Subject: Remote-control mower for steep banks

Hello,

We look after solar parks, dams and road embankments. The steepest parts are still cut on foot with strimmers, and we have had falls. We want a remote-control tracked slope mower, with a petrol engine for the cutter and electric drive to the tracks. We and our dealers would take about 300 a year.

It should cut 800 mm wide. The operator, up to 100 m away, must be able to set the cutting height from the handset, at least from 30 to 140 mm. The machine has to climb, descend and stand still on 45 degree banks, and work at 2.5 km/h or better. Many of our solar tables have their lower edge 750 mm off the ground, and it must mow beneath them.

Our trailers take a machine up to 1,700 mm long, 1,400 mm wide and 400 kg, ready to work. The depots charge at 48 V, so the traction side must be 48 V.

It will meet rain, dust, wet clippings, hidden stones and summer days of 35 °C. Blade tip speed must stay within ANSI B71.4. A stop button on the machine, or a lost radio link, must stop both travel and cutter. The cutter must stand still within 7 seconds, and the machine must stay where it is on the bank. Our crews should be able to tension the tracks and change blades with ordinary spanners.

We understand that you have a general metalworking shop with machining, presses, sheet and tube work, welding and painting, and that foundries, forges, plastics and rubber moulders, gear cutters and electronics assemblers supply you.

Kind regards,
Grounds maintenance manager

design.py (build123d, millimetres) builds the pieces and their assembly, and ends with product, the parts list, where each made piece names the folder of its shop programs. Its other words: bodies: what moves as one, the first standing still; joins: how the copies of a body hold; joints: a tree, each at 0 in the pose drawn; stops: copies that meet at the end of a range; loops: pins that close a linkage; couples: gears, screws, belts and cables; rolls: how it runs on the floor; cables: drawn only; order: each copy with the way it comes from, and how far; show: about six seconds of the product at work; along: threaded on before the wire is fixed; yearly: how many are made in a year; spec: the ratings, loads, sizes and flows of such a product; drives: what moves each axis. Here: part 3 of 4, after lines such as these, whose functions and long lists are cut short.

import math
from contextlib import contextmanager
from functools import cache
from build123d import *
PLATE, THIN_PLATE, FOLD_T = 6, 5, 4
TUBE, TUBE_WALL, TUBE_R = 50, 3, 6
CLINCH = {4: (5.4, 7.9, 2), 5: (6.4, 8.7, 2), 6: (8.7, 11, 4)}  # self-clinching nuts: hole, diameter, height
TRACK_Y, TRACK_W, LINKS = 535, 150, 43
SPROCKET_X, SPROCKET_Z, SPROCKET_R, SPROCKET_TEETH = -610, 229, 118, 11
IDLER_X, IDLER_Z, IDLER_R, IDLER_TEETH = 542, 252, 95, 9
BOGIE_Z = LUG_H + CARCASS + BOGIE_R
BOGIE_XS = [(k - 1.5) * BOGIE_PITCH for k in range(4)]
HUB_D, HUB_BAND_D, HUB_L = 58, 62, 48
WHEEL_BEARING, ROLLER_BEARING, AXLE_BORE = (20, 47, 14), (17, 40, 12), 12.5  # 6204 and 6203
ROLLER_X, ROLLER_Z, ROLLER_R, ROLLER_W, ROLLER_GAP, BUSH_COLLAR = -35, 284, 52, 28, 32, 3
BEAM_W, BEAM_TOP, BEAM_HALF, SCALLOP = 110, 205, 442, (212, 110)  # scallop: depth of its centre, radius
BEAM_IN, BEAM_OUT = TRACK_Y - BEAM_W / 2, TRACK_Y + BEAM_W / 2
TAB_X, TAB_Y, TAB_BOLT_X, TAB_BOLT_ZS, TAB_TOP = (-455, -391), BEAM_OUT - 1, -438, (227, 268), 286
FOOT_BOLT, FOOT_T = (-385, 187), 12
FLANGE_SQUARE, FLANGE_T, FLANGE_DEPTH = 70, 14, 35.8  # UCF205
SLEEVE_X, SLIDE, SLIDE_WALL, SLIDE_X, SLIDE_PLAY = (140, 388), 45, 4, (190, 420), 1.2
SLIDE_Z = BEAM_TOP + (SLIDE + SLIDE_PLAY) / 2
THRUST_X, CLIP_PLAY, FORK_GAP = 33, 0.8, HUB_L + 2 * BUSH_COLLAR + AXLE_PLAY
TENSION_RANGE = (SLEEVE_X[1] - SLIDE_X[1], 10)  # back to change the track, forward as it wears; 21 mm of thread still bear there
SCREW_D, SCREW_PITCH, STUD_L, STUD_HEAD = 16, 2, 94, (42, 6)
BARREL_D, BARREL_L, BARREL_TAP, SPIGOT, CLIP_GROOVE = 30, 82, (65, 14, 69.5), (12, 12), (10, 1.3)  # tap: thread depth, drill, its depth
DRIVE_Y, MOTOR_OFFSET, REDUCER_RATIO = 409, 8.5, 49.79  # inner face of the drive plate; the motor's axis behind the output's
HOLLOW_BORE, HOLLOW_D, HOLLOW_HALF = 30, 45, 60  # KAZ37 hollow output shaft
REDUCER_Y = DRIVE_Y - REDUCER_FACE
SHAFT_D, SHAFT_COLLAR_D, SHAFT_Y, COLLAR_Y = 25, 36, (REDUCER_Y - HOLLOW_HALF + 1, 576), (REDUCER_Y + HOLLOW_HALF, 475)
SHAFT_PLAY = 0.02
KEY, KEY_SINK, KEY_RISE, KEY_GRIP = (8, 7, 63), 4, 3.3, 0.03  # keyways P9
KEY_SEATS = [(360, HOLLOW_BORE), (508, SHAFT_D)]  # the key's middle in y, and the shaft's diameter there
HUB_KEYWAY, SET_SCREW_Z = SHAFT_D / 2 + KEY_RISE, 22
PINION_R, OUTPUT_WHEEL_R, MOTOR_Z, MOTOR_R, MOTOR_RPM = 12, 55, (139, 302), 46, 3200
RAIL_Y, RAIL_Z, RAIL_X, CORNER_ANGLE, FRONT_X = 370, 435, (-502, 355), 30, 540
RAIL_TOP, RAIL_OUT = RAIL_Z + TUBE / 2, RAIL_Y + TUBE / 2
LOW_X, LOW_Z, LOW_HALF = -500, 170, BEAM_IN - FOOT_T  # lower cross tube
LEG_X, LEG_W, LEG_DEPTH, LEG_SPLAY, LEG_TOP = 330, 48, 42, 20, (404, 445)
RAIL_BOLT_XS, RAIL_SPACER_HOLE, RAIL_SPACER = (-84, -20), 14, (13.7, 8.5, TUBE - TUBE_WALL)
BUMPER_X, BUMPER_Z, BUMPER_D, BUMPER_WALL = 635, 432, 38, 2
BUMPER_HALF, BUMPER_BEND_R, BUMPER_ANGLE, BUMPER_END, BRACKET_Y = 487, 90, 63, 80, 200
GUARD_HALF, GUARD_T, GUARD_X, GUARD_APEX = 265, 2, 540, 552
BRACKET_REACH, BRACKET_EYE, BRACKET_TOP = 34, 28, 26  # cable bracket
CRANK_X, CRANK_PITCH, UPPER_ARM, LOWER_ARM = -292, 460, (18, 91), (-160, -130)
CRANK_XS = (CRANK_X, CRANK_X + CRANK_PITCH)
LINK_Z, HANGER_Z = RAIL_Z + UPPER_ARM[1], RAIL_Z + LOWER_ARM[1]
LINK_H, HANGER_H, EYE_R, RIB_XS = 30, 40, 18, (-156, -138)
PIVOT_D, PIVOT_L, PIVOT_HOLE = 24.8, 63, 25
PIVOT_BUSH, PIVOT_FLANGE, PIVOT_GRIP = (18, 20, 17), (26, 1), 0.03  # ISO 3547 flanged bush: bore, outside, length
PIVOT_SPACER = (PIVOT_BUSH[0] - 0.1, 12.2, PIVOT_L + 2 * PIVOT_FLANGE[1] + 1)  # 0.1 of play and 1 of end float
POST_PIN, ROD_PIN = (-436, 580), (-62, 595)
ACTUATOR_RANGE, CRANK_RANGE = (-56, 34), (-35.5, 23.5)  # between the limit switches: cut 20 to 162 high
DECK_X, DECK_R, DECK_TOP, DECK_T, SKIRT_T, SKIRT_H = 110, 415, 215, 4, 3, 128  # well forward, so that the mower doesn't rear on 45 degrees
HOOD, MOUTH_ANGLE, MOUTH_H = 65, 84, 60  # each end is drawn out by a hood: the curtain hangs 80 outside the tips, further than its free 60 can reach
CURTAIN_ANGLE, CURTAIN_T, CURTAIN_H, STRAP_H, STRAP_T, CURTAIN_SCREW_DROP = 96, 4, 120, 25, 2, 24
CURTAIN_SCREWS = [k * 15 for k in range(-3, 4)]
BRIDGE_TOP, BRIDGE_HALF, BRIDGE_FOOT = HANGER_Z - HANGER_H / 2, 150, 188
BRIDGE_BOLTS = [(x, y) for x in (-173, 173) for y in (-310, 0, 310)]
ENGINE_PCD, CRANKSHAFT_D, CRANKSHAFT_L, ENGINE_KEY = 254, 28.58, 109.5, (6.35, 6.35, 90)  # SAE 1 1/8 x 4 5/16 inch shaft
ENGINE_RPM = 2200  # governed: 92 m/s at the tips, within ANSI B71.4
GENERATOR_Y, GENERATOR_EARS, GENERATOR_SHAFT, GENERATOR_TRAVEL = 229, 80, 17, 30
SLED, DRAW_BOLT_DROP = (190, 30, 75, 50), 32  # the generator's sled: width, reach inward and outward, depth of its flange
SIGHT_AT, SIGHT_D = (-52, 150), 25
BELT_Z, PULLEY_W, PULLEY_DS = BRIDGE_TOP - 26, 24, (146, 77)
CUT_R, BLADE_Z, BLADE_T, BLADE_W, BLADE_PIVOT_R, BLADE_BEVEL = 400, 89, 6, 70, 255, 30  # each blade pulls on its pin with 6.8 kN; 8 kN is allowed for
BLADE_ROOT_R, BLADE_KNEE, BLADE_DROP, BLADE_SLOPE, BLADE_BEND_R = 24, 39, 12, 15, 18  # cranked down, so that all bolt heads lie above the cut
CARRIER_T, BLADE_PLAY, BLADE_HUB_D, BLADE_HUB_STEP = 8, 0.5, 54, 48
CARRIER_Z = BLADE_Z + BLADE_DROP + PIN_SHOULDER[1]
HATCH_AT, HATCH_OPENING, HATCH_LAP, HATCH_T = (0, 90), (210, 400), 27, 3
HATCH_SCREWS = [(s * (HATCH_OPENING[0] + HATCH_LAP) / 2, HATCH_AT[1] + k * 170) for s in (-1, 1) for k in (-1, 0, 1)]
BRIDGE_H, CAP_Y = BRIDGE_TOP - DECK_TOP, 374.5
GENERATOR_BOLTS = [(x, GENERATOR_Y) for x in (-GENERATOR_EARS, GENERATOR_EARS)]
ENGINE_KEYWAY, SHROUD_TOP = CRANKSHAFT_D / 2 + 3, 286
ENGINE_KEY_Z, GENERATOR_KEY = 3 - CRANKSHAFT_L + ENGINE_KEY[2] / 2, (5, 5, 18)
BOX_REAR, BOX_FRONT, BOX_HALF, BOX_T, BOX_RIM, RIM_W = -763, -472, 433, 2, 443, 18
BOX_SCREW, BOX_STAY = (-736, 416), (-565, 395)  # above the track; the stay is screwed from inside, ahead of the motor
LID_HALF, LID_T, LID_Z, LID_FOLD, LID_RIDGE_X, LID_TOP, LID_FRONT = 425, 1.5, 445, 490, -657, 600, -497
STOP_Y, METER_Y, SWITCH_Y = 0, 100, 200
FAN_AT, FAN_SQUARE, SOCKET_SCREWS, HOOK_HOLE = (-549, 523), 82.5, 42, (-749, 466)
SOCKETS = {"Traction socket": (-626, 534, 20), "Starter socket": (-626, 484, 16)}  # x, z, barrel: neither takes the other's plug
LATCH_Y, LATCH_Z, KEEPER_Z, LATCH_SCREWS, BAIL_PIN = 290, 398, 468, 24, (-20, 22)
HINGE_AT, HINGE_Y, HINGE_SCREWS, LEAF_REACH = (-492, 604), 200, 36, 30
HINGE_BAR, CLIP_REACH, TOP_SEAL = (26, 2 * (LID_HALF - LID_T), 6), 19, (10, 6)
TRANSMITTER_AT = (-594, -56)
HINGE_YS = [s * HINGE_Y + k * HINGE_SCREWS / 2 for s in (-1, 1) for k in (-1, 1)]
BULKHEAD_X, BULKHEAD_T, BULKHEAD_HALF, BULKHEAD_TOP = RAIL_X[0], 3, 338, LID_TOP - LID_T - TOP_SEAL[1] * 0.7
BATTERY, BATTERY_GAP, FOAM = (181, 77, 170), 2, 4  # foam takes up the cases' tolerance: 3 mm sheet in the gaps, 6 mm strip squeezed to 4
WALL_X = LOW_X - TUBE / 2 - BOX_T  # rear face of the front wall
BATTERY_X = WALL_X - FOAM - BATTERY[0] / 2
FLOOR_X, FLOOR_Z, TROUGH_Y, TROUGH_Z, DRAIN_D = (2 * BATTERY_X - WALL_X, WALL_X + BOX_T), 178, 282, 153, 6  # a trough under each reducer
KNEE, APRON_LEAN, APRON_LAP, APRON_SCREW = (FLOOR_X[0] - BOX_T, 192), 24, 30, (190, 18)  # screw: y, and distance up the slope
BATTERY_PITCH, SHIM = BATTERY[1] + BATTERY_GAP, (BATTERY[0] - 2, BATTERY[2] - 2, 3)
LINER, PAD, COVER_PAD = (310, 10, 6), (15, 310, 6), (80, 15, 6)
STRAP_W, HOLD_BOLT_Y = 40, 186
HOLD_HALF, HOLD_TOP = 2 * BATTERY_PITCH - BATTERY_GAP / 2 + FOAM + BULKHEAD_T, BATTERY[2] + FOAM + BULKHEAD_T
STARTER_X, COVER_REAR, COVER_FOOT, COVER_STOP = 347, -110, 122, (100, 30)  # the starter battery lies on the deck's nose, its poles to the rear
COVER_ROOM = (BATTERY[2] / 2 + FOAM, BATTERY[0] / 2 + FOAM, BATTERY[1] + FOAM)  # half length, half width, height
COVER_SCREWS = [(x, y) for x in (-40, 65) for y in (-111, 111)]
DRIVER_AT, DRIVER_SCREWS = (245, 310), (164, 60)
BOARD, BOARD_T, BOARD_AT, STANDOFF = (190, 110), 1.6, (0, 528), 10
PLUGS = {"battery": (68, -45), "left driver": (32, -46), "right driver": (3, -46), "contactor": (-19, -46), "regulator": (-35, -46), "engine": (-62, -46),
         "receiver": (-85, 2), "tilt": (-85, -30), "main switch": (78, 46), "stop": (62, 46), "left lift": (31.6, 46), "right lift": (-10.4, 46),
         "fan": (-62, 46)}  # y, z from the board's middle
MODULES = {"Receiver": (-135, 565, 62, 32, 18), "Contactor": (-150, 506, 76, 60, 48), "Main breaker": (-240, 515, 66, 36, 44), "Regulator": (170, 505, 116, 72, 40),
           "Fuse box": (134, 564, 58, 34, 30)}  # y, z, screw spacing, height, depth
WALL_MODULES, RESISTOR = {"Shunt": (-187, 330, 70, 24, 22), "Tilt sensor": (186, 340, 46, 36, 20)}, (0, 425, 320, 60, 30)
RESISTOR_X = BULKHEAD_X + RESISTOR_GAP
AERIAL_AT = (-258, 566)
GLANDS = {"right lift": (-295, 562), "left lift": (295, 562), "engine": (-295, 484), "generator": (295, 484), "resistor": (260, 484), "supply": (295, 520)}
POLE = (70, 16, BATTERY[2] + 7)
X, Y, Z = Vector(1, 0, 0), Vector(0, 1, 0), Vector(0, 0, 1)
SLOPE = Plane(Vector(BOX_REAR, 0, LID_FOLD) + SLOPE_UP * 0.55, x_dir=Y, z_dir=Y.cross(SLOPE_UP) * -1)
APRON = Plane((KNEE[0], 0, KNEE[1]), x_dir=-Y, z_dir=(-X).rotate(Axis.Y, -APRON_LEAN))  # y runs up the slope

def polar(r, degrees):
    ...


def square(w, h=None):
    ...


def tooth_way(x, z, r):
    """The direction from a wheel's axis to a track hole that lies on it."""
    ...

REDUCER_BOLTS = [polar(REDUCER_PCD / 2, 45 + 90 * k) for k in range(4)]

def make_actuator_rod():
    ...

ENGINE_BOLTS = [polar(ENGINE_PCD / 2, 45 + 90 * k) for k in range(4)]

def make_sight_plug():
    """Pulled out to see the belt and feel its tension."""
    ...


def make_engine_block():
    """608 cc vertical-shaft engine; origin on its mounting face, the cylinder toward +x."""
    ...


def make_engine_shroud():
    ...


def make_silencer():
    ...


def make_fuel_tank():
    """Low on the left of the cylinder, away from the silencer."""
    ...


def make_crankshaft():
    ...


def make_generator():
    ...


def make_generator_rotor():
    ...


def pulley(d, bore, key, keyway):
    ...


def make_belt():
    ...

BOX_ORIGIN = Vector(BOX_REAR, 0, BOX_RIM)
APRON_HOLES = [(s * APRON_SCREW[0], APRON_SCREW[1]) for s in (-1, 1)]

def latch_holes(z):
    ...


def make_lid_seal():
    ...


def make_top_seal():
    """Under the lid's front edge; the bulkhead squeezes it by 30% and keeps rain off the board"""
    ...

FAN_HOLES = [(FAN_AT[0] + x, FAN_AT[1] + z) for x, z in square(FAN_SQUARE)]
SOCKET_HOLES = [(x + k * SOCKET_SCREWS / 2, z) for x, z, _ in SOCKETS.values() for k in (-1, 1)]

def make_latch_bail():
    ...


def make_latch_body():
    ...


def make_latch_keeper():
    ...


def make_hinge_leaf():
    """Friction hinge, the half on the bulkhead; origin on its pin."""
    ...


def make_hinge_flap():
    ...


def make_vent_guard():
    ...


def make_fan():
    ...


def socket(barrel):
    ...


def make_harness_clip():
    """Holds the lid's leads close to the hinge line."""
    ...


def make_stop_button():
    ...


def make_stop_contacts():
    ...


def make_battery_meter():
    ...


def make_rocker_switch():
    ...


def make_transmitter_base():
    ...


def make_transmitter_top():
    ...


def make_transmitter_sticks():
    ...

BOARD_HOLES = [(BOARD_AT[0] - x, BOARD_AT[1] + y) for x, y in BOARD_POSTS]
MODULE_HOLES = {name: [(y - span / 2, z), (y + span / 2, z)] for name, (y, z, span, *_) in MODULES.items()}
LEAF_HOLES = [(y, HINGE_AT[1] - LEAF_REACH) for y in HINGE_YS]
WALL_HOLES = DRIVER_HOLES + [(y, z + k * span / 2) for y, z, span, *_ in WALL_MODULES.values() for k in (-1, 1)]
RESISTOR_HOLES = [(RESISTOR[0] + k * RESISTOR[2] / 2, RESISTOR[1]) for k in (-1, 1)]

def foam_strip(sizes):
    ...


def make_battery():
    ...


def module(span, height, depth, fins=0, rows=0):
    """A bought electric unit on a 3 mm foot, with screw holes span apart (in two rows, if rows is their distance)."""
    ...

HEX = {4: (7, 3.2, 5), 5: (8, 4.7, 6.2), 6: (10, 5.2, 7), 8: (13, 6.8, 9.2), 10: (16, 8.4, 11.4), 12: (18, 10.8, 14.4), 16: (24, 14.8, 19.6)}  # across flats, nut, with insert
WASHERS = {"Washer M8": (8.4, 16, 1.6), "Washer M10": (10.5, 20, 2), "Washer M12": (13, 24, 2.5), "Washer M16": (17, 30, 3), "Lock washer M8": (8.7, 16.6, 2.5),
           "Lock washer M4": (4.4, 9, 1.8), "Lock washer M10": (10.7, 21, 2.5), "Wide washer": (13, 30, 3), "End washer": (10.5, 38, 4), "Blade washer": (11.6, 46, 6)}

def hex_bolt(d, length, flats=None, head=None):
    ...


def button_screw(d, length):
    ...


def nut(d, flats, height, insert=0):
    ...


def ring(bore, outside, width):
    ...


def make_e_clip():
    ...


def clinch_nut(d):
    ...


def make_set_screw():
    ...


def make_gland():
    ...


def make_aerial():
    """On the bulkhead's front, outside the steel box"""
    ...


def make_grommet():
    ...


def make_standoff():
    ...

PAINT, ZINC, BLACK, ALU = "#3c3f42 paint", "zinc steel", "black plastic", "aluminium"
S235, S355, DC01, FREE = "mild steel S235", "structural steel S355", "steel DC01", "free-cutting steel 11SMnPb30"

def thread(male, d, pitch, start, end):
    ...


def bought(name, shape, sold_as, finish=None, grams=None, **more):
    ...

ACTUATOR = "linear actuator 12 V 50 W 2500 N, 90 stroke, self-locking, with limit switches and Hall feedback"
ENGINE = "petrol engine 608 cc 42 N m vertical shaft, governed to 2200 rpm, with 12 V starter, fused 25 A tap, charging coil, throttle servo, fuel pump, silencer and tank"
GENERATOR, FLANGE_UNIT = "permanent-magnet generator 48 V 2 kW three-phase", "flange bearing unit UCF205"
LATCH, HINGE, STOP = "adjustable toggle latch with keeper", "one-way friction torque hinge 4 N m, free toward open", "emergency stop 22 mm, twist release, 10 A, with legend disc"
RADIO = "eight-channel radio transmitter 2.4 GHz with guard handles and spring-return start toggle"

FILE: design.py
bought("Actuator rod", make_actuator_rod, ACTUATOR, ALU, 430)
bought("Engine block", make_engine_block, ENGINE, "#74777a paint", 31500, threads=[thread(False, 10, 1.5, (x, y, 0), (x, y, 26)) for x, y in ENGINE_BOLTS])
bought("Engine shroud", make_engine_shroud, ENGINE, "#55585e plastic", 1800)
bought("Silencer", make_silencer, ENGINE, "blackened steel", 2400)
bought("Fuel tank", make_fuel_tank, ENGINE, BLACK, 4200)
bought("Crankshaft", make_crankshaft, ENGINE, "steel", 2100, threads=[thread(False, 11.11, 1.27, (0, 0, -CRANKSHAFT_L), (0, 0, 36 - CRANKSHAFT_L))])
bought("Generator", make_generator, GENERATOR, ALU, 5300)

bought("Generator rotor", make_generator_rotor, GENERATOR, "steel", 1700,
       threads=[thread(True, 12, 1.75, (0, 0, BELT_Z - PULLEY_W / 2 - BRIDGE_TOP - 20), (0, 0, BELT_Z - PULLEY_W / 2 - BRIDGE_TOP + 1))])
bought("Engine pulley", lambda: pulley(PULLEY_DS[0], CRANKSHAFT_D, ENGINE_KEY[0], ENGINE_KEYWAY), "V-pulley A 140, bore 28.58 with keyway", "blackened steel", 1900)
bought("Generator pulley", lambda: pulley(PULLEY_DS[1], GENERATOR_SHAFT, GENERATOR_KEY[0], GENERATOR_SHAFT / 2 + 2.3), "V-pulley A 71, bore 17 with keyway", "blackened steel", 560)
bought("Belt", make_belt, "cogged V-belt AX30", "black rubber", 88, material="rubber CR")
bought("Blade bolt", lambda: hex_bolt(11.11, 101.6, 15.9, 7), "hexagon bolt 7/16-20 UNF x 4 grade 8", ZINC, 87, threads=[thread(True, 11.11, 1.27, (0, 0, -101.6), (0, 0, -70))])
bought("Sight plug", make_sight_plug, "blanking grommet for a 25 hole in 4 mm sheet", "black rubber", 4, material="rubber EPDM")
bought("Weld nut", lambda: nut(8, 14, 6.5), "hexagon weld nut DIN 929 M8", PAINT, 6, material=S235, threads=[thread(False, 8, 1.25, (0, 0, 0), (0, 0, 6.5))])
bought("Blade washer", lambda: ring(*WASHERS["Blade washer"]), "hardened blade washer 11.6x46x6, 300 HV", ZINC, 73)
bought("End washer", lambda: ring(*WASHERS["End washer"]), "shaft end washer 10.5x38x4", ZINC, 33)
bought("Wide washer", lambda: ring(*WASHERS["Wide washer"]), "wide washer 13x30x3", ZINC, 14)
bought("Lid seal", make_lid_seal, "self-adhesive EPDM foam strip 12x3", "black rubber", 12, material="foam")
bought("Top seal", make_top_seal, "self-adhesive EPDM foam strip 10x6", "black rubber", 7, material="foam")
bought("Latch body", make_latch_body, LATCH, "stainless steel", 70)
bought("Latch bail", make_latch_bail, LATCH, "stainless steel", 18)
bought("Latch keeper", make_latch_keeper, "keeper plate for toggle latch", "stainless steel", 18)
bought("Hinge leaf", make_hinge_leaf, HINGE, "black paint", 65)
bought("Hinge flap", make_hinge_flap, HINGE, "black paint", 50)
bought("Vent guard", make_vent_guard, "mesh guard for 92 mm fan", BLACK, 18)
bought("Fan", make_fan, "fan 92x25 12 V 2 W", BLACK, 95)
bought("Traction socket", lambda: socket(SOCKETS["Traction socket"][2]), "capped three-pole charging socket, size 20, 60 V 10 A", BLACK, 22)
bought("Starter socket", lambda: socket(SOCKETS["Starter socket"][2]), "capped two-pole charging socket, size 16, 12 V 10 A", BLACK, 18)
bought("Harness clip", make_harness_clip, "P-clip 11 mm", BLACK, 2)
bought("Stop button", make_stop_button, STOP, "red plastic", 25, threads=[thread(True, 22, 1, (0, 0, -14), (0, 0, 0))])
bought("Stop disc", lambda: ring(22.3, 60, 1), STOP, "yellow plastic", 3)
bought("Stop contacts", make_stop_contacts, STOP, BLACK, 35, threads=[thread(False, 22, 1, (0, 0, -LID_T), (0, 0, -15))])
bought("Battery meter", make_battery_meter, "snap-in battery meter 48 V", "#8b8f94 plastic", 35, material="ABS")
bought("Main switch", make_rocker_switch, "SWITCH rocker", "red plastic")
bought("Transmitter base", make_transmitter_base, RADIO, BLACK, 450)
bought("Transmitter top", make_transmitter_top, RADIO, "#f0a020 plastic", 220)
bought("Transmitter sticks", make_transmitter_sticks, RADIO, "#34404f plastic", 130)
bought("Battery", make_battery, "sealed lead battery 12 V 20 Ah", BLACK, 6000)
bought("Battery shim", lambda: foam_strip(SHIM), "EPDM foam sheet 179x168x3", "black rubber", 13, material="foam")
bought("Battery liner", lambda: foam_strip(LINER), "self-adhesive EPDM foam strip 10x6", "black rubber", 2.7, material="foam")
bought("Battery pad", lambda: foam_strip(PAD), "self-adhesive EPDM foam strip 15x6", "black rubber", 4, material="foam")
bought("Cover pad", lambda: foam_strip(COVER_PAD), "self-adhesive EPDM foam strip 15x6", "black rubber", 1, material="foam")
bought("Motor driver", lambda: module(DRIVER_SCREWS[0], 76, 45, 9, DRIVER_SCREWS[1]), "brushless motor driver 48 V 45 A, set to 35 A and 40 A peak, with isolated throttle, direction and enable inputs", ALU, 800)
bought("Receiver", lambda: module(*MODULES["Receiver"][2:]), "eight-channel radio receiver 2.4 GHz 5 V with failsafe and aerial socket", BLACK, 25)
bought("Contactor", lambda: module(*MODULES["Contactor"][2:]), "DC contactor 48 V 200 A, coil 12 V 6 W, with 470 ohm precharge resistor", BLACK, 420)
bought("Main breaker", lambda: module(*MODULES["Main breaker"][2:]), "switchable DC circuit breaker 125 A 60 V, serving as fuse and battery isolator", "red plastic", 160)
bought("Regulator", lambda: module(*MODULES["Regulator"][2:], 8),
       "three-phase rectifier and charge regulator 56 V 40 A with battery current limit, temperature probe and 100 A brake output", ALU, 650)
bought("Shunt", lambda: module(*WALL_MODULES["Shunt"][2:]), "current shunt 100 A 75 mV on a covered base", BLACK, 90)
bought("Brake resistor", lambda: module(*RESISTOR[2:], 6), "sealed aluminium-housed braking resistor 0.6 ohm 500 W in free air, 10 kJ a stop, with silicone lead", ALU, 1000)
bought("Tilt sensor", lambda: module(*WALL_MODULES["Tilt sensor"][2:]), "potted two-axis inclinometer 5 V", BLACK, 60)
bought("Fuse box", lambda: module(*MODULES["Fuse box"][2:]), "four-way mini blade fuse box 58 V, two feeds, each with its own negative bar: 20 A, 10 A, 10 A, 2 A", BLACK, 70)
bought("Aerial", make_aerial, "stub aerial 2.4 GHz on a sealed SMA bulkhead jack", BLACK, 12, threads=[thread(True, 6.35, 0.706, (0, 0, -11), (0, 0, 0))])
bought("Aerial nut", lambda: nut(6.35, 8, 2), "SMA jam nut 1/4-36", "brass", 0.4, threads=[thread(False, 6.35, 0.706, (0, 0, 0), (0, 0, 2))])
bought("Gland", make_gland, "GLAND M16", BLACK)
bought("Gland nut", lambda: nut(16, 22, 5), "gland lock nut M16x1.5", BLACK, 2, threads=[thread(False, 16, 1.5, (0, 0, 0), (0, 0, 5))])
bought("Grommet", make_grommet, "open grommet 20 for a 28 hole in 3 mm sheet", "black rubber", 5, material="rubber EPDM")
bought("Standoff", make_standoff, "hexagon spacer M3x10 male-female", "brass", 2,
       threads=[thread(True, 3, 0.5, (0, 0, -5), (0, 0, 0)), thread(False, 3, 0.5, (0, 0, STANDOFF), (0, 0, STANDOFF - 7))])
bought("Wheel bearing inner", lambda: ring(WHEEL_BEARING[0], 28.6, WHEEL_BEARING[2]), "sealed ball bearing 6204-2RS", "steel", 40)
bought("Wheel bearing outer", lambda: ring(28.7, *WHEEL_BEARING[1:]), "sealed ball bearing 6204-2RS", "steel", 66)
bought("Roller bearing inner", lambda: ring(ROLLER_BEARING[0], 24.4, ROLLER_BEARING[2]), "sealed ball bearing 6203-2RS", "steel", 24)
bought("Roller bearing outer", lambda: ring(24.5, *ROLLER_BEARING[1:]), "sealed ball bearing 6203-2RS", "steel", 41)
bought("Lock nut", lambda: nut(SCREW_D, *HEX[SCREW_D][:2]), "ISO4032 M16")
bought("E-clip", make_e_clip, "DIN6799 10")
bought("Set screw", make_set_screw, "ISO4026 M8x12")
for d, length in ((8, 20), (8, 30), (8, 70), (8, 90), (10, 25), (10, 30), (10, 35), (12, 90), (12, 100), (12, 130)):
    bought(f"Bolt M{d}x{length}", lambda d=d, length=length: hex_bolt(d, length), f"ISO4017 M{d}x{length}")
bought("Bolt M12x80", lambda: hex_bolt(12, 80), "hexagon bolt ISO 4014 M12x80 8.8, plain shank", ZINC, 85, threads=[thread(True, 12, 1.75, (0, 0, -80), (0, 0, -50))])
for d, length in ((3, 6), (4, 8), (4, 10), (4, 12), (4, 40), (5, 8), (5, 20), (6, 12), (6, 20)):
    bought(f"Screw M{d}x{length}", lambda d=d, length=length: button_screw(d, length), f"ISO7380 M{d}x{length}", ZINC)
for d in HEX:
    bought(f"Nut M{d}", lambda d=d: nut(d, *HEX[d]), f"ISO10511 M{d}")
for d in (8, 10, 12, 16):
    bought(f"Washer M{d}", lambda d=d: ring(*WASHERS[f"Washer M{d}"]), f"ISO7089 M{d}")
for d, grams in ((4, 0.7), (8, 3), (10, 5)):
    bought(f"Lock washer M{d}", lambda d=d: ring(*WASHERS[f"Lock washer M{d}"]), f"wedge lock washer pair DIN 25201 M{d}, wide", ZINC, grams)
for d in CLINCH:
    bought(f"Clinch nut M{d}", lambda d=d: clinch_nut(d), f"CLINCH M{d}")


# ---------------------------------------------------------------- layout, in the order of assembly
PLACES, BODIES, STEPS = {}, {"frame": []}, [[]]
JOINS, JOINTS, LOOPS, COUPLES, STOPS, DRIVES, ROLLS = ([] for _ in range(7))
SIDES, SLEEVES = {"right": -1, "left": 1}, {}


def at(point, z=Z, x=None):
    return Plane(point, x_dir=x or (Y if abs(Vector(z).X) > 0.99 else X if abs(Vector(z).X) < 0.01 else Z), z_dir=z).location


def put(piece, place, body="frame"):
    """Adds a copy to a body, and gives its name."""
    PLACES.setdefault(piece, []).append(place if isinstance(place, Location) else Pos(place))
    BODIES.setdefault(body, []).append(f"{piece}-{len(PLACES[piece])}")
    return BODIES[body][-1]


def step(copies, way=None, travel=0, **how):
    STEPS[-1].append({"put": list(copies), **({"from": list(way), "travel": travel} if way else {}), **how})


def fit(piece, places, body="frame", way=None, travel=0, **how):
    """Adds copies of a piece as one step of the order."""
    copies = [put(piece, place, body) for place in places]
    step(copies, way, travel, **how)
    return copies


@contextmanager
def group(name, way=None, travel=0, **how):
    STEPS.append([])
    yield
    steps = STEPS.pop()
    STEPS[-1].append({"group": name, "steps": steps})
    step(["@" + name], way, travel, **how)


def join(kind, some, others):
    JOINS.extend([a, b, kind] for a in some for b in others)


def hinge(name, on, point, axis=Y, moves=None, **more):
    JOINTS.append({"name": name, "type": "hinge", "on": on, "moves": moves or name, "at": list(point), "axis": list(axis), **more})


def fasten(screw, points, out, grip=None, body="frame", washer=True, via=()):
    """Screws at points of the face whose normal is out; with a grip they pass through it into nylon-insert nuts, which may come via side moves.

    Bolts get washers, under the nut too if the thread still passes its insert. Small screws without a nut are set with thread-locking compound.
    """
    d, length = map(int, screw.split(" M")[1].split("x"))
    if washer is True:
        washer = f"Washer M{d}" if screw.startswith("Bolt") else None
    t = WASHERS[washer][2] if washer else 0
    points = [Vector(p) for p in points]
    if washer:
        fit(washer, [at(p, out) for p in points], body, out, 10)
    fit(screw, [at(p + out * t, out) for p in points], body, out, length + 2)
    if grip:
        back = {"path": [list(out * (grip + t - length - 1)), *map(list, via)]} if via else {"way": -out, "travel": length - grip}
        under_nut = t if length - grip - 2 * t - HEX[d][2] >= 1.5 else 0
        if under_nut:
            fit(washer, [at(p - out * grip, -out) for p in points], body, **back)
        fit(f"Nut M{d}", [at(p - out * (grip + under_nut), -out) for p in points], body, **back)


def clinch(d, sheet, points, out, body="frame"):
    join("press", sheet, fit(f"Clinch nut M{d}", [at(p, out) for p in points], body, out, 10))


def press_bearings(kind, width, length, hub, centre, body, carrier, bush, spacer):
    """A bearing is pressed into each end of a hub by its outer ring, and a collared bush slides into it; the first bush centres the spacer."""
    for s in (-1, 1):
        end = at(centre + Y * s * length / 2, Y * -s)
        outer, inner = put(kind + " outer", end, body), put(kind + " inner", end, carrier)
        step([outer, inner], Y * s, width + 2)
        join("press", hub, [outer])
        fit(bush, [end], carrier, Y * s, length / 2 + 2)
        if s < 0:
            fit(spacer, [at(centre, Y)], carrier, Y, length)


def sleeved(tube, points, body):
    sleeves = fit("Pivot sleeve", [at(p, Y) for p in points], body, Y, PIVOT_L)
    SLEEVES.update({tuple(p): (copy, body) for p, copy in zip(points, sleeves)})
    join("weld", tube, sleeves)


def bush_sleeves(points):
    """A flanged bush into each end of the sleeves at these points, once they are coated."""
    sleeves = [SLEEVES[tuple(p)] for p in points]
    for s in (-1, 1):
        bushes = [put("Pivot bush", at(p + Y * s * PIVOT_L / 2, Y * s), body) for p, (_, body) in zip(points, sleeves)]
        step(bushes, Y * s, PIVOT_BUSH[2] + 2)
        for bush, (copy, _) in zip(bushes, sleeves):
            join("press", [copy], [bush])


def weld_track_frame(side, s):
    y = s * TRACK_Y
    with group(f"{side} track frame", Y * s, 100):
        beam = fit(f"Track beam {side}", [(0, y, BEAM_TOP)])
        cheek = fit("Beam cheek", [(0, s * (BEAM_IN + FOLD_T / 2), BEAM_TOP)], way=Y * -s, travel=20)
        foot = fit("Foot plate", [(LOW_X, s * (BEAM_IN - FOOT_T / 2), LOW_Z)], way=Y * -s, travel=20)
        join("weld", cheek, beam + foot)
        join("weld", beam, fit("Plate tab", [(TAB_BOLT_X, s * (TAB_Y - PLATE / 2), BEAM_TOP)], way=Z, travel=20))
        cheeks = fit("Roller cheek", [(ROLLER_X, y + k * (ROLLER_GAP + THIN_PLATE) / 2, ROLLER_Z) for k in (-1, 1)], way=Z, travel=20)
        join("weld", beam, cheeks)
        join("weld", beam + cheeks, fit("Thrust plate", [(THRUST_X, y, SLIDE_Z)], way=Z, travel=110))
        join("weld", beam, fit("Tension sleeve", [(SLEEVE_X[0], y, BEAM_TOP)], way=Z, travel=110))
    return beam + cheek, foot


def weld_chassis():
    low = fit("Lower cross tube", [at((LOW_X, 0, LOW_Z), Z, Y)])
    plates = []
    for side, s in SIDES.items():
        with group(f"{side} drive plate", Z, 60):
            plate = fit("Drive plate", [(SPROCKET_X, s * (DRIVE_Y + PLATE / 2), SPROCKET_Z)])
            join("weld", plate, fit("Box boss", [at((BOX_SCREW[0], s * (DRIVE_Y + PLATE), BOX_SCREW[1]), Y * s)], way=Y * s, travel=20))
        plates += plate
    high = fit("Upper cross tube", [at((RAIL_X[0] - TUBE / 2, 0, RAIL_Z), Z, Y)], way=Z, travel=70)
    join("weld", plates, low + high)
    join("weld", high, fit("Resistor bracket", [Pos(RESISTOR_X, y, z) * Rot(X=180 * (y < 0)) for y, z in RESISTOR_HOLES], way=X, travel=20))
    with group("bulkhead", X, 60):
        wall = fit("Bulkhead", [(BULKHEAD_X, 0, 0)])
        clinch(5, wall, [(BULKHEAD_X, y, z) for y, z in LEAF_HOLES], -X)
    join("weld", wall, high)
    tray = fit("Battery tray", [(BATTERY_X, 0, FLOOR_Z)], way=-X, travel=250)
    join("weld", tray, low + plates)
    join("weld", low + high + plates, fit("Front wall", [(WALL_X, 0, 0)], way=-X, travel=250))
    with group("tray end", -X, 60):
        end = fit("Tray end", [(KNEE[0], 0, 0)])
        clinch(6, end, [APRON.from_local_coords((y, up, -BOX_T)) for y, up in APRON_HOLES], -APRON.z_dir)
    join("weld", end, tray + plates)
    corners = []
    for side, s in SIDES.items():
        y = s * RAIL_Y
        with group(f"{side} rail", X, 30):
            rail = fit("Rail", [at((RAIL_X[0], y, RAIL_Z), Z * s)])
            sleeved(rail, [(x, y, RAIL_Z) for x in CRANK_XS], "frame")
            for k in (-1, 1):
                join("weld", rail, fit("Post", [(POST_PIN[0], y + k * (TUBE + THIN_PLATE) / 2, POST_PIN[1])], way=Y * k, travel=20))
        corners += fit("Corner tube", [at((RAIL_X[1], y, RAIL_Z), Z * s, Vector(*polar(1, -s * CORNER_ANGLE)))], way=Z, travel=60)
        join("weld", rail, high + corners[-1:])
        beam, foot = weld_track_frame(side, s)
        join("weld", low, foot)
        join("weld", rail + beam, fit("Leg", [Pos(LEG_X, s * LEG_TOP[0], LEG_TOP[1]) * Rot(Z=90 - 90 * s)], way=X, travel=260))
    front = fit("Front tube", [at((FRONT_X, 0, RAIL_Z), -Z, Y)], way=X, travel=60)
    join("weld", front, corners)
    brackets = fit("Bumper bracket", [(BUMPER_X, s * BRACKET_Y, BUMPER_Z) for s in (-1, 1)], way=X, travel=20)
    bumper = fit("Bumper", [(BUMPER_X, 0, BUMPER_Z)], way=X, travel=160)
    join("weld", brackets + fit("Guard", [(GUARD_X, 0, RAIL_TOP)], way=Z, travel=60), front + bumper)


def fit_running_gear(side, s):
    y, out, wheels = s * TRACK_Y, Y * s, []
    fasten("Bolt M10x35", [(FOOT_BOLT[0], s * (BEAM_IN + FOLD_T), FOOT_BOLT[1])], out, FOLD_T + FOOT_T)
    for k, x in enumerate(BOGIE_XS, 1):
        name, centre = f"{side} bogie {k}", Vector(x, y, BOGIE_Z)
        with group(name, -Z, 130):
            hub = fit("Bogie hub", [at(centre, Y)], name)
            dishes = [fit("Bogie dish", [at(centre, Y * end)], name, Y * end, 20)[0] for end in (-1, 1)]
            join("weld", hub, dishes)
            press_bearings("Wheel bearing", WHEEL_BEARING[2], HUB_L, hub, centre, name, "frame", "Bogie bush", "Hub spacer")
        hinge(name, "frame", centre)
        wheels.append((name, dishes[0]))
    fasten("Bolt M12x130", [(x, s * BEAM_OUT, BOGIE_Z) for x in BOGIE_XS], out, BEAM_W)

    axle, reach = Vector(ROLLER_X, y, ROLLER_Z), ROLLER_GAP / 2 + THIN_PLATE + BUSH_COLLAR + ROLLER_W / 2
    fit("Roller spacer", [at(axle, Y)], way=Z, travel=40)
    for place, k in (("inner", -s), ("outer", s)):
        name, centre = f"{side} {place} roller", axle + Y * k * reach
        with group(name, Z, 80):
            roller = fit("Carrier roller", [at(centre, Y * k)], name)
            press_bearings("Roller bearing", ROLLER_BEARING[2], ROLLER_W, roller, centre, name, "frame", "Roller bush", "Roller ring")
        hinge(name, "frame", centre)
        wheels.append((name, roller[0]))
    reach += ROLLER_W / 2 + BUSH_COLLAR
    fasten("Bolt M12x130", [axle + out * reach], out, 2 * reach)

    fork, screw, locknut, name = f"{side} tensioner", f"{side} tension screw", f"{side} lock nut", f"{side} idler"
    centre, thrust, number = Vector(IDLER_X, y, IDLER_Z), Vector(THRUST_X + PLATE, y, SLIDE_Z), list(SIDES).index(side) + 1
    with group(fork, X, 420):
        slide = fit("Tension slide", [(SLIDE_X[0], y, SLIDE_Z)], fork)
        stud = fit("Tension stud", [at((SLIDE_X[0], y, SLIDE_Z), -X)], fork, -X, 20)
        web = fit("Fork web", [(SLIDE_X[1], y, SLIDE_Z)], fork, X, 20)
        join("weld", slide, stud + web)
        join("weld", web, fit("Fork cheek", [centre + Y * k * (FORK_GAP + PLATE) / 2 for k in (-1, 1)], fork, X, 20))
        with group(name, X, 150):
            hub = fit("Idler hub", [at(centre, Y)], name)
            idler = fit("Idler", [at(centre, Y, tooth_way(IDLER_X, IDLER_Z, IDLER_R))], name, Y, 40)
            join("weld", hub, idler)
            press_bearings("Wheel bearing", WHEEL_BEARING[2], HUB_L, hub, centre, name, fork, "Idler bush", "Hub spacer")
        fasten("Bolt M12x90", [centre + out * (FORK_GAP / 2 + PLATE)], out, FORK_GAP + 2 * PLATE, fork)
        lock = fit("Lock nut", [at(thrust + X * BARREL_L, X)], locknut, -X, 55)
        barrel = fit("Tension barrel", [at(thrust, X)], screw, -X, 40)
    join("snap", barrel, fit("E-clip", [at(thrust - X * (PLATE + CLIP_PLAY + 0.05), -X, -Z)], screw, Z, 90))
    wheels.append((name, idler[0]))
    turns = [-mm / SCREW_PITCH * 360 for mm in TENSION_RANGE[::-1]]
    hinge(screw, "frame", thrust, X, range=turns, after={locknut: turns[1]}, holds_by=lock + barrel)
    JOINTS.append({"name": fork, "type": "slide", "on": "frame", "moves": fork, "at": [SLIDE_X[0], y, SLIDE_Z], "axis": list(X), "range": list(TENSION_RANGE)})
    JOINTS.append({"name": locknut, "type": "screw", "on": fork, "moves": locknut, "at": list(thrust), "axis": list(X), "pitch": SCREW_PITCH, "range": [0, turns[1]], "holds_by": lock + barrel})
    COUPLES.append({"follows": fork, "drive": screw, "ratio": -SCREW_PITCH / 360, "between": stud + barrel})
    STOPS.append({"joint": fork, "at": TENSION_RANGE[0], "between": [web[0], f"Tension sleeve-{number}"]})
    hinge(name, fork, centre)
    return wheels


def fit_gearmotor(side, s):
    name, rotor_body, out = f"{side} sprocket", f"{side} motor", Y * s
    centre = Vector(SPROCKET_X, s * REDUCER_Y, SPROCKET_Z)
    motor, shaft_at = centre - X * MOTOR_OFFSET, at((SPROCKET_X, s * SHAFT_Y[0], SPROCKET_Z), out, Z)
    unit = [put("Reducer housing", centre), put("Motor stator", motor), put("Motor brake", motor), put("Reducer flange", at(centre, out, Z)),
            put("Motor rotor", motor, rotor_body), put("Output wheel", at(centre, out, Z), name)]
    step(unit, path=[list(out * -4), [0, 0, 70], [-28, 0, 0], [0, 0, 280]])  # from above, so that it can be changed under the open lid
    fasten("Bolt M8x20", [(SPROCKET_X + x, s * (DRIVE_Y + PLATE), SPROCKET_Z + z) for x, z in REDUCER_BOLTS], out, washer="Lock washer M8")
    with group(f"{side} shaft", out, 300):
        shaft = fit("Sprocket shaft", [shaft_at], name)
        join("press", shaft, fit("Shaft key", [shaft_at * Pos(d / 2 - KEY_SINK, 0, y - SHAFT_Y[0]) for y, d in KEY_SEATS], name, Z, 10))
    end = centre - out * HOLLOW_HALF
    fit("End washer", [at(end, -out)], name, -out, 10)
    fasten("Bolt M10x25", [end - out * WASHERS["End washer"][2]], -out, body=name, washer="Lock washer M10")
    hinge(name, "frame", (SPROCKET_X, s * TRACK_Y, SPROCKET_Z))
    hinge(rotor_body, "frame", motor, Z)
    COUPLES.append({"follows": rotor_body, "drive": name, "ratio": REDUCER_RATIO, "between": unit[-2:], "unit": True})
    # Rated is the reducer's catalogue torque; the driver's limit gives the peak
    DRIVES.append({"joint": name, "by": [unit[1], unit[-2]], "rated": 200, "peak": 225, "speed": MOTOR_RPM / REDUCER_RATIO * 6, "brake": True})


def fit_sprocket_and_track(side, s, wheels):
    name, out, plate_y = f"{side} sprocket", Y * s, TAB_Y - 2 * PLATE
    hub_at, seat = at((SPROCKET_X, s * COLLAR_Y[1], SPROCKET_Z), out, Z), at((SPROCKET_X, s * plate_y, SPROCKET_Z), -out, Z)
    with group(name, out, 130):
        hub = fit("Sprocket hub", [hub_at], name)
        sprocket = fit("Sprocket", [at((SPROCKET_X, s * TRACK_Y, SPROCKET_Z), Y, tooth_way(SPROCKET_X, SPROCKET_Z, SPROCKET_R))], name, out, 20)
        join("weld", hub, sprocket)
    fit("Set screw", [hub_at * at(((SHAFT_PLAY - SHAFT_D) / 2 - 12, 0, SET_SCREW_Z), -X)], name, -Z, 16)
    step([put("Flange housing", seat), put("Grease cap", seat * at((50, 0, 20), X)), put("Flange ring", seat, name)], out, 60)
    fit("Bearing plate", [(SPROCKET_X, s * (plate_y + PLATE / 2), SPROCKET_Z)], way=Z, travel=130)
    fasten("Bolt M10x30", [(TAB_BOLT_X, s * TAB_Y, z) for z in TAB_BOLT_ZS], out, 2 * PLATE, via=[X * 90])
    corners = [Vector(SPROCKET_X + x, s * (plate_y + PLATE), SPROCKET_Z + z) for x, z in square(FLANGE_SQUARE)]
    for pair, way in ((corners[::2], -Z), (corners[1::2], Z)):
        fit("Nut M10", [at(p - out * (PLATE + FLANGE_T), -out) for p in pair], way=way, travel=140)
    fasten("Bolt M10x35", corners, out)
    track = fit("Track", [(0, s * TRACK_Y, 0)], in_place="wound")
    COUPLES.extend({"follows": joint, "drive": name, "between": [copy, sprocket[0]], "belt": track[0]} for joint, copy in wheels)
    ROLLS.append([name, sprocket[0]])  # the sprocket is off the floor and drives through the track


def build_deck():
    base, shell, belt_at = Vector(DECK_X, 0, BRIDGE_TOP), Vector(DECK_X, 0, DECK_TOP), Vector(DECK_X, 0, BELT_Z)
    bridge = fit("Bridge", [base], "deck")
    join("weld", bridge, fit("Bridge cap", [base + Y * s * CAP_Y for s in (-1, 1)], "deck", -Z, 75))
    for side, s in SIDES.items():
        pins = [(x + LOWER_ARM[0], s * RAIL_Y, HANGER_Z) for x in CRANK_XS]
        with group(f"{side} hanger", Z, 20):
            hanger = fit("Hanger", pins[:1], "deck")
            sleeved(hanger, pins, "deck")
            join("weld", hanger, fit("Hanger rib", [Pos(x, s * RAIL_OUT, HANGER_Z) * Rot(Z=90 - 90 * s) for x in RIB_XS], "deck", Y * s, 20))
        join("weld", bridge, hanger)
    step([put("Generator", base + Y * GENERATOR_Y, "deck"), put("Generator rotor", base + Y * GENERATOR_Y, "generator")], Z, 62)
    sled_at = base + Vector(0, GENERATOR_Y, -FOLD_T)
    draw = sled_at - Z * DRAW_BOLT_DROP
    with group("sled", -Z, 80):
        sled = fit("Generator sled", [sled_at], "deck")
        join("weld", sled, fit("Weld nut", [at(sled_at + Vector(x, 0, -FOLD_T), -Z) for x, _ in GENERATOR_BOLTS], "deck", -Z, 10))
        join("weld", sled, fit("Weld nut", [at(draw + Y * (SLED[2] - FOLD_T), -Y)], "deck", -Y, 10))
    fasten("Bolt M8x30", [base + Vector(x, y, 12) for x, y in GENERATOR_BOLTS], Z, body="deck", washer="Lock washer M8")
    join("snap", bridge, fit("Sight plug", [base + Vector(*SIGHT_AT)], "deck", Z, 12))
    with group("engine", Z, 160):
        unit = [put(piece, base, "deck") for piece in ("Engine block", "Engine shroud", "Silencer", "Fuel tank")] + [put("Crankshaft", base, "blade")]
        step(unit)
        join("press", unit[-1:], fit("Engine key", [base + Vector(CRANKSHAFT_D / 2 - 3.6, 0, ENGINE_KEY_Z)], "blade", X, 10))
    fasten("Bolt M10x25", [base + Vector(x, y, -FOLD_T) for x, y in ENGINE_BOLTS], -Z, body="deck", washer="Lock washer M10")
    pulleys = fit("Generator pulley", [belt_at + Y * GENERATOR_Y], "generator", -Z, 60)
    fit("Washer M12", [at(belt_at + Vector(0, GENERATOR_Y, -PULLEY_W / 2), -Z)], "generator", -Z, 30)
    fit("Nut M12", [at(belt_at + Vector(0, GENERATOR_Y, -PULLEY_W / 2 - WASHERS["Washer M12"][2]), -Z)], "generator", -Z, 30)
    pulleys += fit("Engine pulley", [belt_at], "blade", -Z, 80)
    belt = fit("Belt", [belt_at], "deck", in_place="wound")  # an endless belt, laid on with the generator slid in along its slots
    fasten("Bolt M8x90", [(draw.X, CAP_Y + PLATE / 2, draw.Z)], Y, body="deck")  # draws only until the belt is taut, about 400 N; the generator's bolts then clamp the sled
    with group("deck shell", -Z, 30):
        top = fit("Deck top", [shell], "deck")
        clinch(6, top, [shell + Vector(*p) for p in HATCH_SCREWS], Z, "deck")
        clinch(6, top, [shell + Vector(STARTER_X + x, y, -DECK_T) for x, y in COVER_SCREWS], -Z, "deck")
        ends = {turn: shell + Vector(*polar(HOOD, turn)) for turn in (0, 180)}
        halves = [fit("Skirt half", [Pos(end) * Rot(Z=turn)], "deck", -Z, 20)[0] for turn, end in ends.items()]
        join("weld", top, halves)
        join("weld", halves[:1], halves[1:])
        for turn, end in ends.items():
            for piece in ("Curtain", "Curtain strap"):
                fit(piece, [Pos(end) * Rot(Z=turn)], "deck", Vector(*polar(1, turn)), 150)
            for angle in CURTAIN_SCREWS:
                out = Vector(*polar(1, turn + angle))
                fasten("Screw M6x20", [end + out * (DECK_R + CURTAIN_T + STRAP_T) - Z * CURTAIN_SCREW_DROP], out, SKIRT_T + CURTAIN_T + STRAP_T, "deck")
    fasten("Bolt M10x25", [shell + Vector(x, y, FOLD_T) for x, y in BRIDGE_BOLTS], Z, FOLD_T + DECK_T, "deck")
    fit("Belt hatch", [shell - Z * DECK_T], "deck", -Z, 140)
    fasten("Screw M6x12", [shell + Vector(*p, -DECK_T - HATCH_T) for p in HATCH_SCREWS], -Z, body="deck")
    with group("cutter", -Z, 170):
        carrier = fit("Blade carrier", [(DECK_X, 0, CARRIER_Z)], "blade")
        join("weld", carrier, fit("Blade hub", [(DECK_X, 0, CARRIER_Z)], "blade", Z, 20))
        for k, turn in enumerate((0, 180), 1):
            pivot = Vector(DECK_X, 0, BLADE_Z) + Vector(*polar(BLADE_PIVOT_R, turn))
            fit("Swing blade", [Pos(pivot) * Rot(Z=turn)], f"swing blade {k}", -Z, 20)
            fit("Blade pin", [pivot + Z * BLADE_DROP], "blade", -Z, 50)
            seat = Vector(pivot.X, pivot.Y, CARRIER_Z + CARRIER_T)
            fit("Washer M16", [seat], "blade", Z, 30)
            fit("Nut M16", [seat + Z * WASHERS["Washer M16"][2]], "blade", Z, 30)
            hinge(f"swing blade {k}", "blade", pivot, Z, holds_by="load")  # its own centrifugal pull holds it out
    fit("Blade washer", [at((DECK_X, 0, CARRIER_Z), -Z)], "blade", -Z, 20)
    fit("Blade bolt", [at((DECK_X, 0, CARRIER_Z - WASHERS["Blade washer"][2]), -Z)], "blade", -Z, 105)
    hinge("generator", "deck", belt_at + Y * GENERATOR_Y, -Z)
    hinge("blade", "deck", belt_at, -Z)
    COUPLES.append({"follows": "generator", "drive": "blade", "between": pulleys, "belt": belt[0]})
    DRIVES.append({"joint": "blade", "by": [unit[0], unit[-1]], "rated": 38, "peak": 42, "speed": ENGINE_RPM * 6})

def fit_starter_battery():
    spot, (reach, half, height) = Vector(DECK_X + STARTER_X, 0, DECK_TOP), COVER_ROOM
    fit("Battery", [at(spot + Vector(BATTERY[2] / 2, 0, BATTERY[1] / 2), -X, Y)], "deck", X, 200)
    with group("battery cover", path=[[0, 0, COVER_STOP[1]], [220, 0, 0]]):
        cover = fit("Battery cover", [spot], "deck")
        front = fit("Cover front", [spot + Vector(reach, 0, height)], "deck", X, 20)
        stop = fit("Battery stop", [spot + Vector(-reach, 0, height)], "deck", -Z, 90)
        join("weld", cover, front + stop)
        pads = [(cover, (x, 0, height), -Z, Y) for x in (-50, 50)] + [(cover, (0, s * half, height / 2), Y * -s, X) for s in (-1, 1)]
        for sheet, point, out, along in pads + [(front, (reach, 0, height / 2), -X, Y), (stop, (-reach, 0, height - 18), X, Y)]:
            join("glue", sheet, fit("Cover pad", [at(spot + Vector(point), out, along)], "deck", -Z, 90))
    fasten("Screw M6x12", [spot + Vector(x, y, BOX_T) for x, y in COVER_SCREWS], Z, body="deck")


def fit_cable_bracket(s):
    place = Pos(sum(RAIL_BOLT_XS) / 2, s * (RAIL_Y - TUBE / 2), RAIL_Z) * Rot(Z=90 + 90 * s)
    fit("Rail spacer", [at((x, s * (RAIL_Y - TUBE_WALL / 2), RAIL_Z), Y) for x in RAIL_BOLT_XS], way=Y * -s, travel=TUBE)
    bracket = fit("Cable bracket", [place], way=Z, travel=50)
    join("snap", bracket, fit("Grommet", [place * Pos(0, BRACKET_REACH, BRACKET_TOP - BULKHEAD_T / 2)], way=Z, travel=12))
    fasten("Bolt M8x70", [(x, s * RAIL_OUT, RAIL_Z) for x in RAIL_BOLT_XS], Y * s, TUBE + BULKHEAD_T, via=[Z * -60])


def fit_lift(side, s):
    y, out, link, case, ram = s * RAIL_Y, Y * s, f"{side} link", f"{side} actuator", f"{side} lift"
    tops, span = [Vector(x + UPPER_ARM[0], y, LINK_Z) for x in CRANK_XS], PIVOT_SPACER[2]
    rear_pin, rod_pin = Vector(POST_PIN[0], y, POST_PIN[1]), Vector(ROD_PIN[0], y, ROD_PIN[1])
    with group(link, Z, 120):
        tube = fit("Link", tops[:1], link)
        sleeved(tube, tops, link)
        halves = [fit(f"Clevis {hand}", [rod_pin], link, Z, 80)[0] for hand in SIDES]
        join("weld", tube, halves)
        join("weld", halves[:1], halves[1:])
    for end, x, top in zip(("rear", "front"), CRANK_XS, tops):
        crank, pivot = f"{side} {end} crank", Vector(x, y, RAIL_Z)
        low = pivot + Vector(LOWER_ARM[0], 0, LOWER_ARM[1])
        bush_sleeves([pivot, top, low])
        fit("Pivot spacer", [at(p, Y) for p in (pivot, top, low)], crank, out, span)
        fit("Inner arm", [pivot - out * (span + PLATE) / 2], crank, path=[list(out * -2), [0, 0, 250]] if end == "rear" else [list(out * -2), [120, 0, 100], [0, 0, 150]])
        fit("Crank", [pivot + out * (span + PLATE) / 2], crank, out, 15)
        face = out * (span / 2 + PLATE)
        fasten("Bolt M12x100", [pivot + face], out, span + 2 * PLATE, crank, "Wide washer")
        fasten("Bolt M12x100", [low + face], out, span + 2 * PLATE, crank)
        fasten("Bolt M12x100", [top + face], out, span + PLATE, crank)
        hinge(crank, "frame", pivot, range=list(CRANK_RANGE))
        if end == "rear":
            hinge(link, crank, top)
        else:
            LOOPS.append({"between": [link, crank], "at": list(top), "axis": list(Y)})
        if (side, end) == ("right", "rear"):
            hinge("deck", crank, low)
        else:
            LOOPS.append({"between": ["deck", crank], "at": list(low), "axis": list(Y)})
    way = (rod_pin - rear_pin).normalized()
    place = at(rear_pin, way, -out)
    unit = [put(piece, place, case) for piece in ("Actuator housing", "Actuator eye", "Actuator tube", "Actuator wiper")] + [put("Actuator rod", place, ram)]
    step(unit, Z, 60)
    # These two bolts are pivots: their nuts are only run up to the cheeks
    fasten("Bolt M12x80", [rear_pin + out * (TUBE / 2 + THIN_PLATE)], out, TUBE + 2 * THIN_PLATE)
    fasten("Bolt M12x80", [rod_pin + out * (TUBE / 2 + FOLD_T)], out, TUBE + 2 * FOLD_T, link)
    hinge(case, "frame", rear_pin)
    JOINTS.append({"name": ram, "type": "slide", "on": case, "moves": ram, "at": list(rod_pin), "axis": list(way), "range": list(ACTUATOR_RANGE)})
    LOOPS.append({"between": [ram, link], "at": list(rod_pin), "axis": list(Y)})
    DRIVES.append({"joint": ram, "by": [unit[0], unit[-1]], "rated": 2500, "peak": 3000, "speed": 10, "brake": True})


def fit_drivers():
    """All that is screwed to the front wall; it goes in before the sprocket shafts, whose ends stand behind the lowest screws."""
    under_tube, from_above = [[-50, 0, 0], [0, 0, 260]], [X * 40, Z * 400]
    fit("Motor driver", [at((WALL_X, s * DRIVER_AT[0], DRIVER_AT[1]), -X, Z) for s in (-1, 1)], path=under_tube)
    for name, (y, z, *_) in WALL_MODULES.items():
        fit(name, [at((WALL_X, y, z), -X, Z)], path=under_tube)
    fasten("Screw M4x12", [(WALL_X - 3, y, z) for y, z in WALL_HOLES], -X, 3 + BOX_T, via=from_above)


def fit_electrics():
    for name, (y, z, *_) in MODULES.items():
        fit(name, [at((BULKHEAD_X, y, z), -X)], way=-X, travel=80)
        fasten("Screw M4x12", [(BULKHEAD_X - 3, y, z) for y, z in MODULE_HOLES[name]], -X, 3 + BULKHEAD_T)
    fit("Standoff", [at((BULKHEAD_X, y, z), -X) for y, z in BOARD_HOLES], way=-X, travel=20)
    fit("Interface board", [at((BULKHEAD_X - STANDOFF, *BOARD_AT), -X, -Y)], way=-X, travel=80)
    fasten("Screw M3x6", [(BULKHEAD_X - STANDOFF - BOARD_T, y, z) for y, z in BOARD_HOLES], -X)
    fit("Gland", [at((BULKHEAD_X + BULKHEAD_T, y, z), X) for y, z in GLANDS.values()], way=X, travel=20)
    fit("Gland nut", [at((BULKHEAD_X, y, z), -X) for y, z in GLANDS.values()], way=-X, travel=20)
    fit("Brake resistor", [at((RESISTOR_X, *RESISTOR[:2]), X)], way=Z, travel=220)
    fasten("Screw M4x10", [(RESISTOR_X + 3, y, z) for y, z in RESISTOR_HOLES], X, washer="Lock washer M4")  # too hot for a nylon insert or locking compound
    fit("Aerial", [at((BULKHEAD_X + BULKHEAD_T, *AERIAL_AT), X)], way=X, travel=20)
    fit("Aerial nut", [at((BULKHEAD_X, *AERIAL_AT), -X)], way=-X, travel=20)
    for sheet, x, out in (("Tray end-1", FLOOR_X[0], X), ("Front wall-1", WALL_X, -X)):
        join("glue", [sheet], fit("Battery liner", [at((x, 0, FLOOR_Z + 2 + LINER[1] / 2), out)], way=out, travel=20))
    for k in range(4):  # poles to the rear; each is lifted, drawn back from under the cross tube, and lifted out
        fit("Battery", [Pos(BATTERY_X, (k - 1.5) * BATTERY_PITCH, FLOOR_Z) * Rot(Z=180)], path=[[0, 0, 60], [-22, 0, 0], [0, 0, 230]])
    fit("Battery shim", [at((BATTERY_X, k * BATTERY_PITCH - SHIM[2] / 2, FLOOR_Z + SHIM[1] / 2), Y) for k in (-1, 0, 1)], path=[[0, 0, 62], [-23, 0, 0], [0, 0, 120]])
    with group("hold-down", Z, 200):
        strap = fit("Battery strap", [(BATTERY_X, 0, FLOOR_Z)])
        join("glue", strap, fit("Battery pad", [at((BATTERY_X, 0, FLOOR_Z + HOLD_TOP - BULKHEAD_T), -Z)], way=-Z, travel=180))
        cheeks = [at((BATTERY_X, s * (HOLD_HALF - BULKHEAD_T), FLOOR_Z + BATTERY[2] / 2), Y * -s, Z) for s in (-1, 1)]
        join("glue", strap, fit("Cover pad", cheeks, way=-Z, travel=180))
    fasten("Bolt M8x20", [(BATTERY_X, s * HOLD_BOLT_Y, FLOOR_Z + BULKHEAD_T) for s in (-1, 1)], Z, BULKHEAD_T + BOX_T)


def fit_box():
    with group("box", -X, 320):
        rear = fit("Rear panel", [BOX_ORIGIN])
        sides = [fit(f"Box side {side}", [BOX_ORIGIN + Y * s * BOX_HALF], way=Y * s, travel=30)[0] for side, s in SIDES.items()]
        join("weld", rear, sides)
        join("weld", rear + sides, fit("Apron", [APRON.location], way=X, travel=320))
        for copy, s in zip(sides, SIDES.values()):
            join("weld", [copy], fit("Box boss", [at((BOX_STAY[0], s * (DRIVE_Y + PLATE), BOX_STAY[1]), Y * s)], way=Y * -s, travel=20))
        seal = fit("Lid seal", [BOX_ORIGIN], way=Z, travel=10)
        join("glue", seal, rear + sides)
        clinch(4, rear, [(BOX_REAR + BOX_T, y, z + BOX_RIM) for y, z in latch_holes(LATCH_Z)], X)
    for s in (-1, 1):
        fasten("Screw M6x12", [(BOX_SCREW[0], s * BOX_HALF, BOX_SCREW[1])], Y * s)
        fasten("Screw M6x20", [(BOX_STAY[0], s * DRIVE_Y, BOX_STAY[1])], Y * -s)
    fasten("Screw M6x12", [APRON.from_local_coords((y, up, LID_T)) for y, up in APRON_HOLES], APRON.z_dir)

    on_slope = lambda y, turn=0: SLOPE.location * Pos(y, 0) * Rot(Z=turn)
    with group("lid", Z, 180):
        top = fit("Lid top", [BOX_ORIGIN], "lid")
        bar = fit("Hinge bar", [(HINGE_AT[0] - LEAF_REACH, 0, LID_TOP - LID_T)], "lid", -Z, 20)
        cheeks = [fit(f"Lid side {side}", [BOX_ORIGIN + Y * s * (LID_HALF - LID_T / 2)], "lid", Y * s, 20)[0] for side, s in SIDES.items()]
        join("weld", top + bar, cheeks)
        join("weld", top, bar)
        join("glue", top, fit("Top seal", [(BULKHEAD_X + BULKHEAD_T, 0, LID_TOP - LID_T)], "lid", X, 20))
        for s in (-1, 1):
            out, face = Y * s, s * LID_HALF
            fit("Vent guard", [at((FAN_AT[0], face, FAN_AT[1]), out)], "lid", out, 20)
            if s < 0:
                fit("Fan", [at((FAN_AT[0], face - s * LID_T, FAN_AT[1]), -out)], "lid", -out, 30)
                for name, (x, z, _) in SOCKETS.items():
                    fit(name, [at((x, face, z), out)], "lid", out, 30)
                fasten("Screw M4x12", [(x, face + s * 3, z) for x, z in SOCKET_HOLES], out, 3 + LID_T, "lid")
            fasten("Screw M4x40" if s < 0 else "Screw M4x12", [(x, face + s * 4, z) for x, z in FAN_HOLES], out, 4 + LID_T + 25 * (s < 0), "lid")
            fasten("Screw M6x12", [(HOOK_HOLE[0], face, HOOK_HOLE[1])], out, LID_T, "lid")  # plugs the hole by which the lid hangs for coating
        fit("Stop disc", [on_slope(STOP_Y)], "lid", SLOPE.z_dir, 10)
        fit("Stop button", [on_slope(STOP_Y)], "lid", SLOPE.z_dir, 20)
        fit("Stop contacts", [on_slope(STOP_Y)], "lid", -SLOPE.z_dir, 20)
        for piece, place in (("Battery meter", on_slope(METER_Y)), ("Main switch", on_slope(SWITCH_Y, 90))):
            join("snap", top, fit(piece, [place], "lid", SLOPE.z_dir, 30))
        for s in (-1, 1):
            pin = Vector(HINGE_AT[0], s * HINGE_Y, HINGE_AT[1])
            halves = [put("Hinge leaf", pin), put("Hinge flap", pin, "lid")]
            step(halves, X, 50)
        fit("Harness clip", [at((HINGE_AT[0] - LEAF_REACH, y, LID_TOP - LID_T - HINGE_BAR[2]), -Z, -X) for y in HINGE_YS[1:3]], "lid", -Z, 20)
        for ys, clip in ((HINGE_YS[::3], 0), (HINGE_YS[1:3], 1.5)):
            fasten("Screw M5x20", [(HINGE_AT[0] - LEAF_REACH, y, LID_TOP + 2.5) for y in ys], Z, 2.5 + LID_T + HINGE_BAR[2] + clip, "lid")
        fit("Latch keeper", [(BOX_REAR, s * LATCH_Y, KEEPER_Z) for s in (-1, 1)], "lid", -X, 20)
        fasten("Screw M4x10", [(BOX_REAR - 2, y, z + BOX_RIM) for y, z in latch_holes(KEEPER_Z)], -X, 2 + LID_T, "lid")
    fasten("Screw M5x8", [(BULKHEAD_X + BULKHEAD_T + 2.5, y, z) for y, z in LEAF_HOLES], X)
    for side, s in SIDES.items():
        base, name = Vector(BOX_REAR, s * LATCH_Y, LATCH_Z), f"{side} latch"
        unit = [put("Latch body", base), put("Latch bail", base, name)]
        step(unit, path=[[0, 0, 2], [-30, 0, 0]])
        fasten("Screw M4x8", [base + Vector(-2, k * LATCH_SCREWS / 2, 0) for k in (-1, 1)], -X)
        hinge(name, "frame", base + Vector(BAIL_PIN[0], 0, BAIL_PIN[1]), -Y, range=[0, 60], holds_by=unit)
    hinge("lid", "frame", (HINGE_AT[0], 0, HINGE_AT[1]), range=[0, 90], after={"right latch": 60, "left latch": 60}, holds_by=halves)
    STOPS.extend([{"joint": "lid", "at": 0, "between": [cheeks[0], seal[0]]}, {"joint": "lid", "at": 90, "between": halves}])

    spot = Vector(*TRANSMITTER_AT, LID_TOP)
    step([put(piece, spot, "transmitter") for piece in ("Transmitter base", "Transmitter top", "Transmitter sticks")], Z, 30)
    JOINTS.append({"name": "transmitter", "type": "slide", "on": "lid", "moves": "transmitter", "at": list(spot), "axis": list(Z), "range": [0, 100], "loose": True})


weld_chassis()
for s in SIDES.values():
    fit_cable_bracket(s)
with group("mowing deck", -Z, 620):
    build_deck()
    fit_starter_battery()
for side, s in SIDES.items():
    fit_lift(side, s)
WHEELS = {side: fit_running_gear(side, s) for side, s in SIDES.items()}
fit_drivers()
for side, s in SIDES.items():
    fit_gearmotor(side, s)
fit_electrics()
fit_box()
for side, s in SIDES.items():
    fit_sprocket_and_track(side, s, WHEELS[side])


# ---------------------------------------------------------------- wiring
# 48 V, 125 A, both poles clear of the chassis: four batteries in series, main breaker (also the isolator), contactor, then two motor drivers
#   (set to 35 A, 40 A peak each), and back through the shunt; 16 mm2 leads. A resistor across the contactor precharges the drivers.
#   The generator feeds this rail through the regulator (56 V, 36 A), behind breaker and shunt. By the shunt the regulator holds the charge
#   to 6 A (0.3 C), and by a probe on the batteries it lowers its voltage as they warm. The drivers' regeneration goes to the brake resistor beyond that.
#   Downhill the controller slows the mower by the tilt sensor, so that the resistor stays within its rating. Its lead of 2 x 2.5 mm2 in silicone carries pulses of 93 A, 29 A rms.
#   When its run input drops, the regulator lays the generator on the brake resistor: 20 N m at the crankshaft stop the cutter within 5 s.
#   Each driver reaches its motor by one cable: three phases of 6 mm2, Hall sensors, and the 12 V brake coil that the board switches.
# 12 V, 15 A, negative on the engine: the battery on the deck; two 16 mm2 leads go to the starter, and bring back the charge of the engine's coil.
#   From the starter's 25 A fused tap a lead of 2 x 4 mm2 goes to the fuse box.
# The fuse box guards the thin leads: at 48 V the upper charging socket (10 A) and the meter (2 A), at 12 V the lower socket (10 A) and the board (20 A).
# On the board a 7.5 A fuse and the main switch (leads of 0.75 mm2) feed the controller, the fan (0.5 A fuse) and the stop button.
#   Behind the stop button lie all relay coils, the starter solenoid, the contactor's coil, both brakes, and the inputs that enable drivers and regulator.
#   Contactor, driver enable and brakes each have a transistor: in neutral the brakes are set while the drivers stay live, and they lift once there is torque.
#   K1 feeds the lift. K2, K3 (left) and K4, K5 (right) reverse each actuator behind its own 7.5 A fuse; by their Hall counts the controller pauses
#   the one that leads by 0.5 mm, and stops both if one stalls. K6: grounds the ignition and drops the regulator's run input. K7: starter solenoid, only while the handset's start toggle is held.
#   The stop button, or a lost radio link, disables the drivers, opens the contactor, sets the brakes, and stops engine, cutter and lift.
#   By the tilt sensor the controller halts a climb at 39 degrees until the actuators' Hall counts show a cut under 45, and refuses to climb past 45.
#   Past 39 degrees it also blocks raising the cut above 45, and backing down with a taller one.
# 5 V, 0.6 A: from the board, for its microcontroller, receiver, tilt sensor, Hall sensors and throttle servo.
CABLES = []


def cable(d, finish, *points):
    """Points are (x, y, z) on the frame or (body, x, y, z); the cable passes each one toward the next."""
    bodies, spots = [p[0] if len(p) == 4 else "frame" for p in points], [Vector(*p[-3:]) for p in points]
    ways = [(b - a).normalized() for a, b in zip(spots, spots[1:])]
    ways = [(a + b).normalized() for a, b in zip(ways[:1] + ways, ways + ways[-1:])]
    CABLES.append({"d": d, "finish": finish, "through": [[body, list(spot), list(way)] for body, spot, way in zip(bodies, spots, ways)]})


def pole(battery, sign, rise=0):
    return BATTERY_X - POLE[0], (battery - 2.5) * BATTERY_PITCH + sign * POLE[1], FLOOR_Z + POLE[2] + rise


def on_board(plug, off=0, aside=0):
    return BULKHEAD_X - STANDOFF - BOARD_T - off, BOARD_AT[0] + PLUGS[plug][0] + aside, BOARD_AT[1] + PLUGS[plug][1]
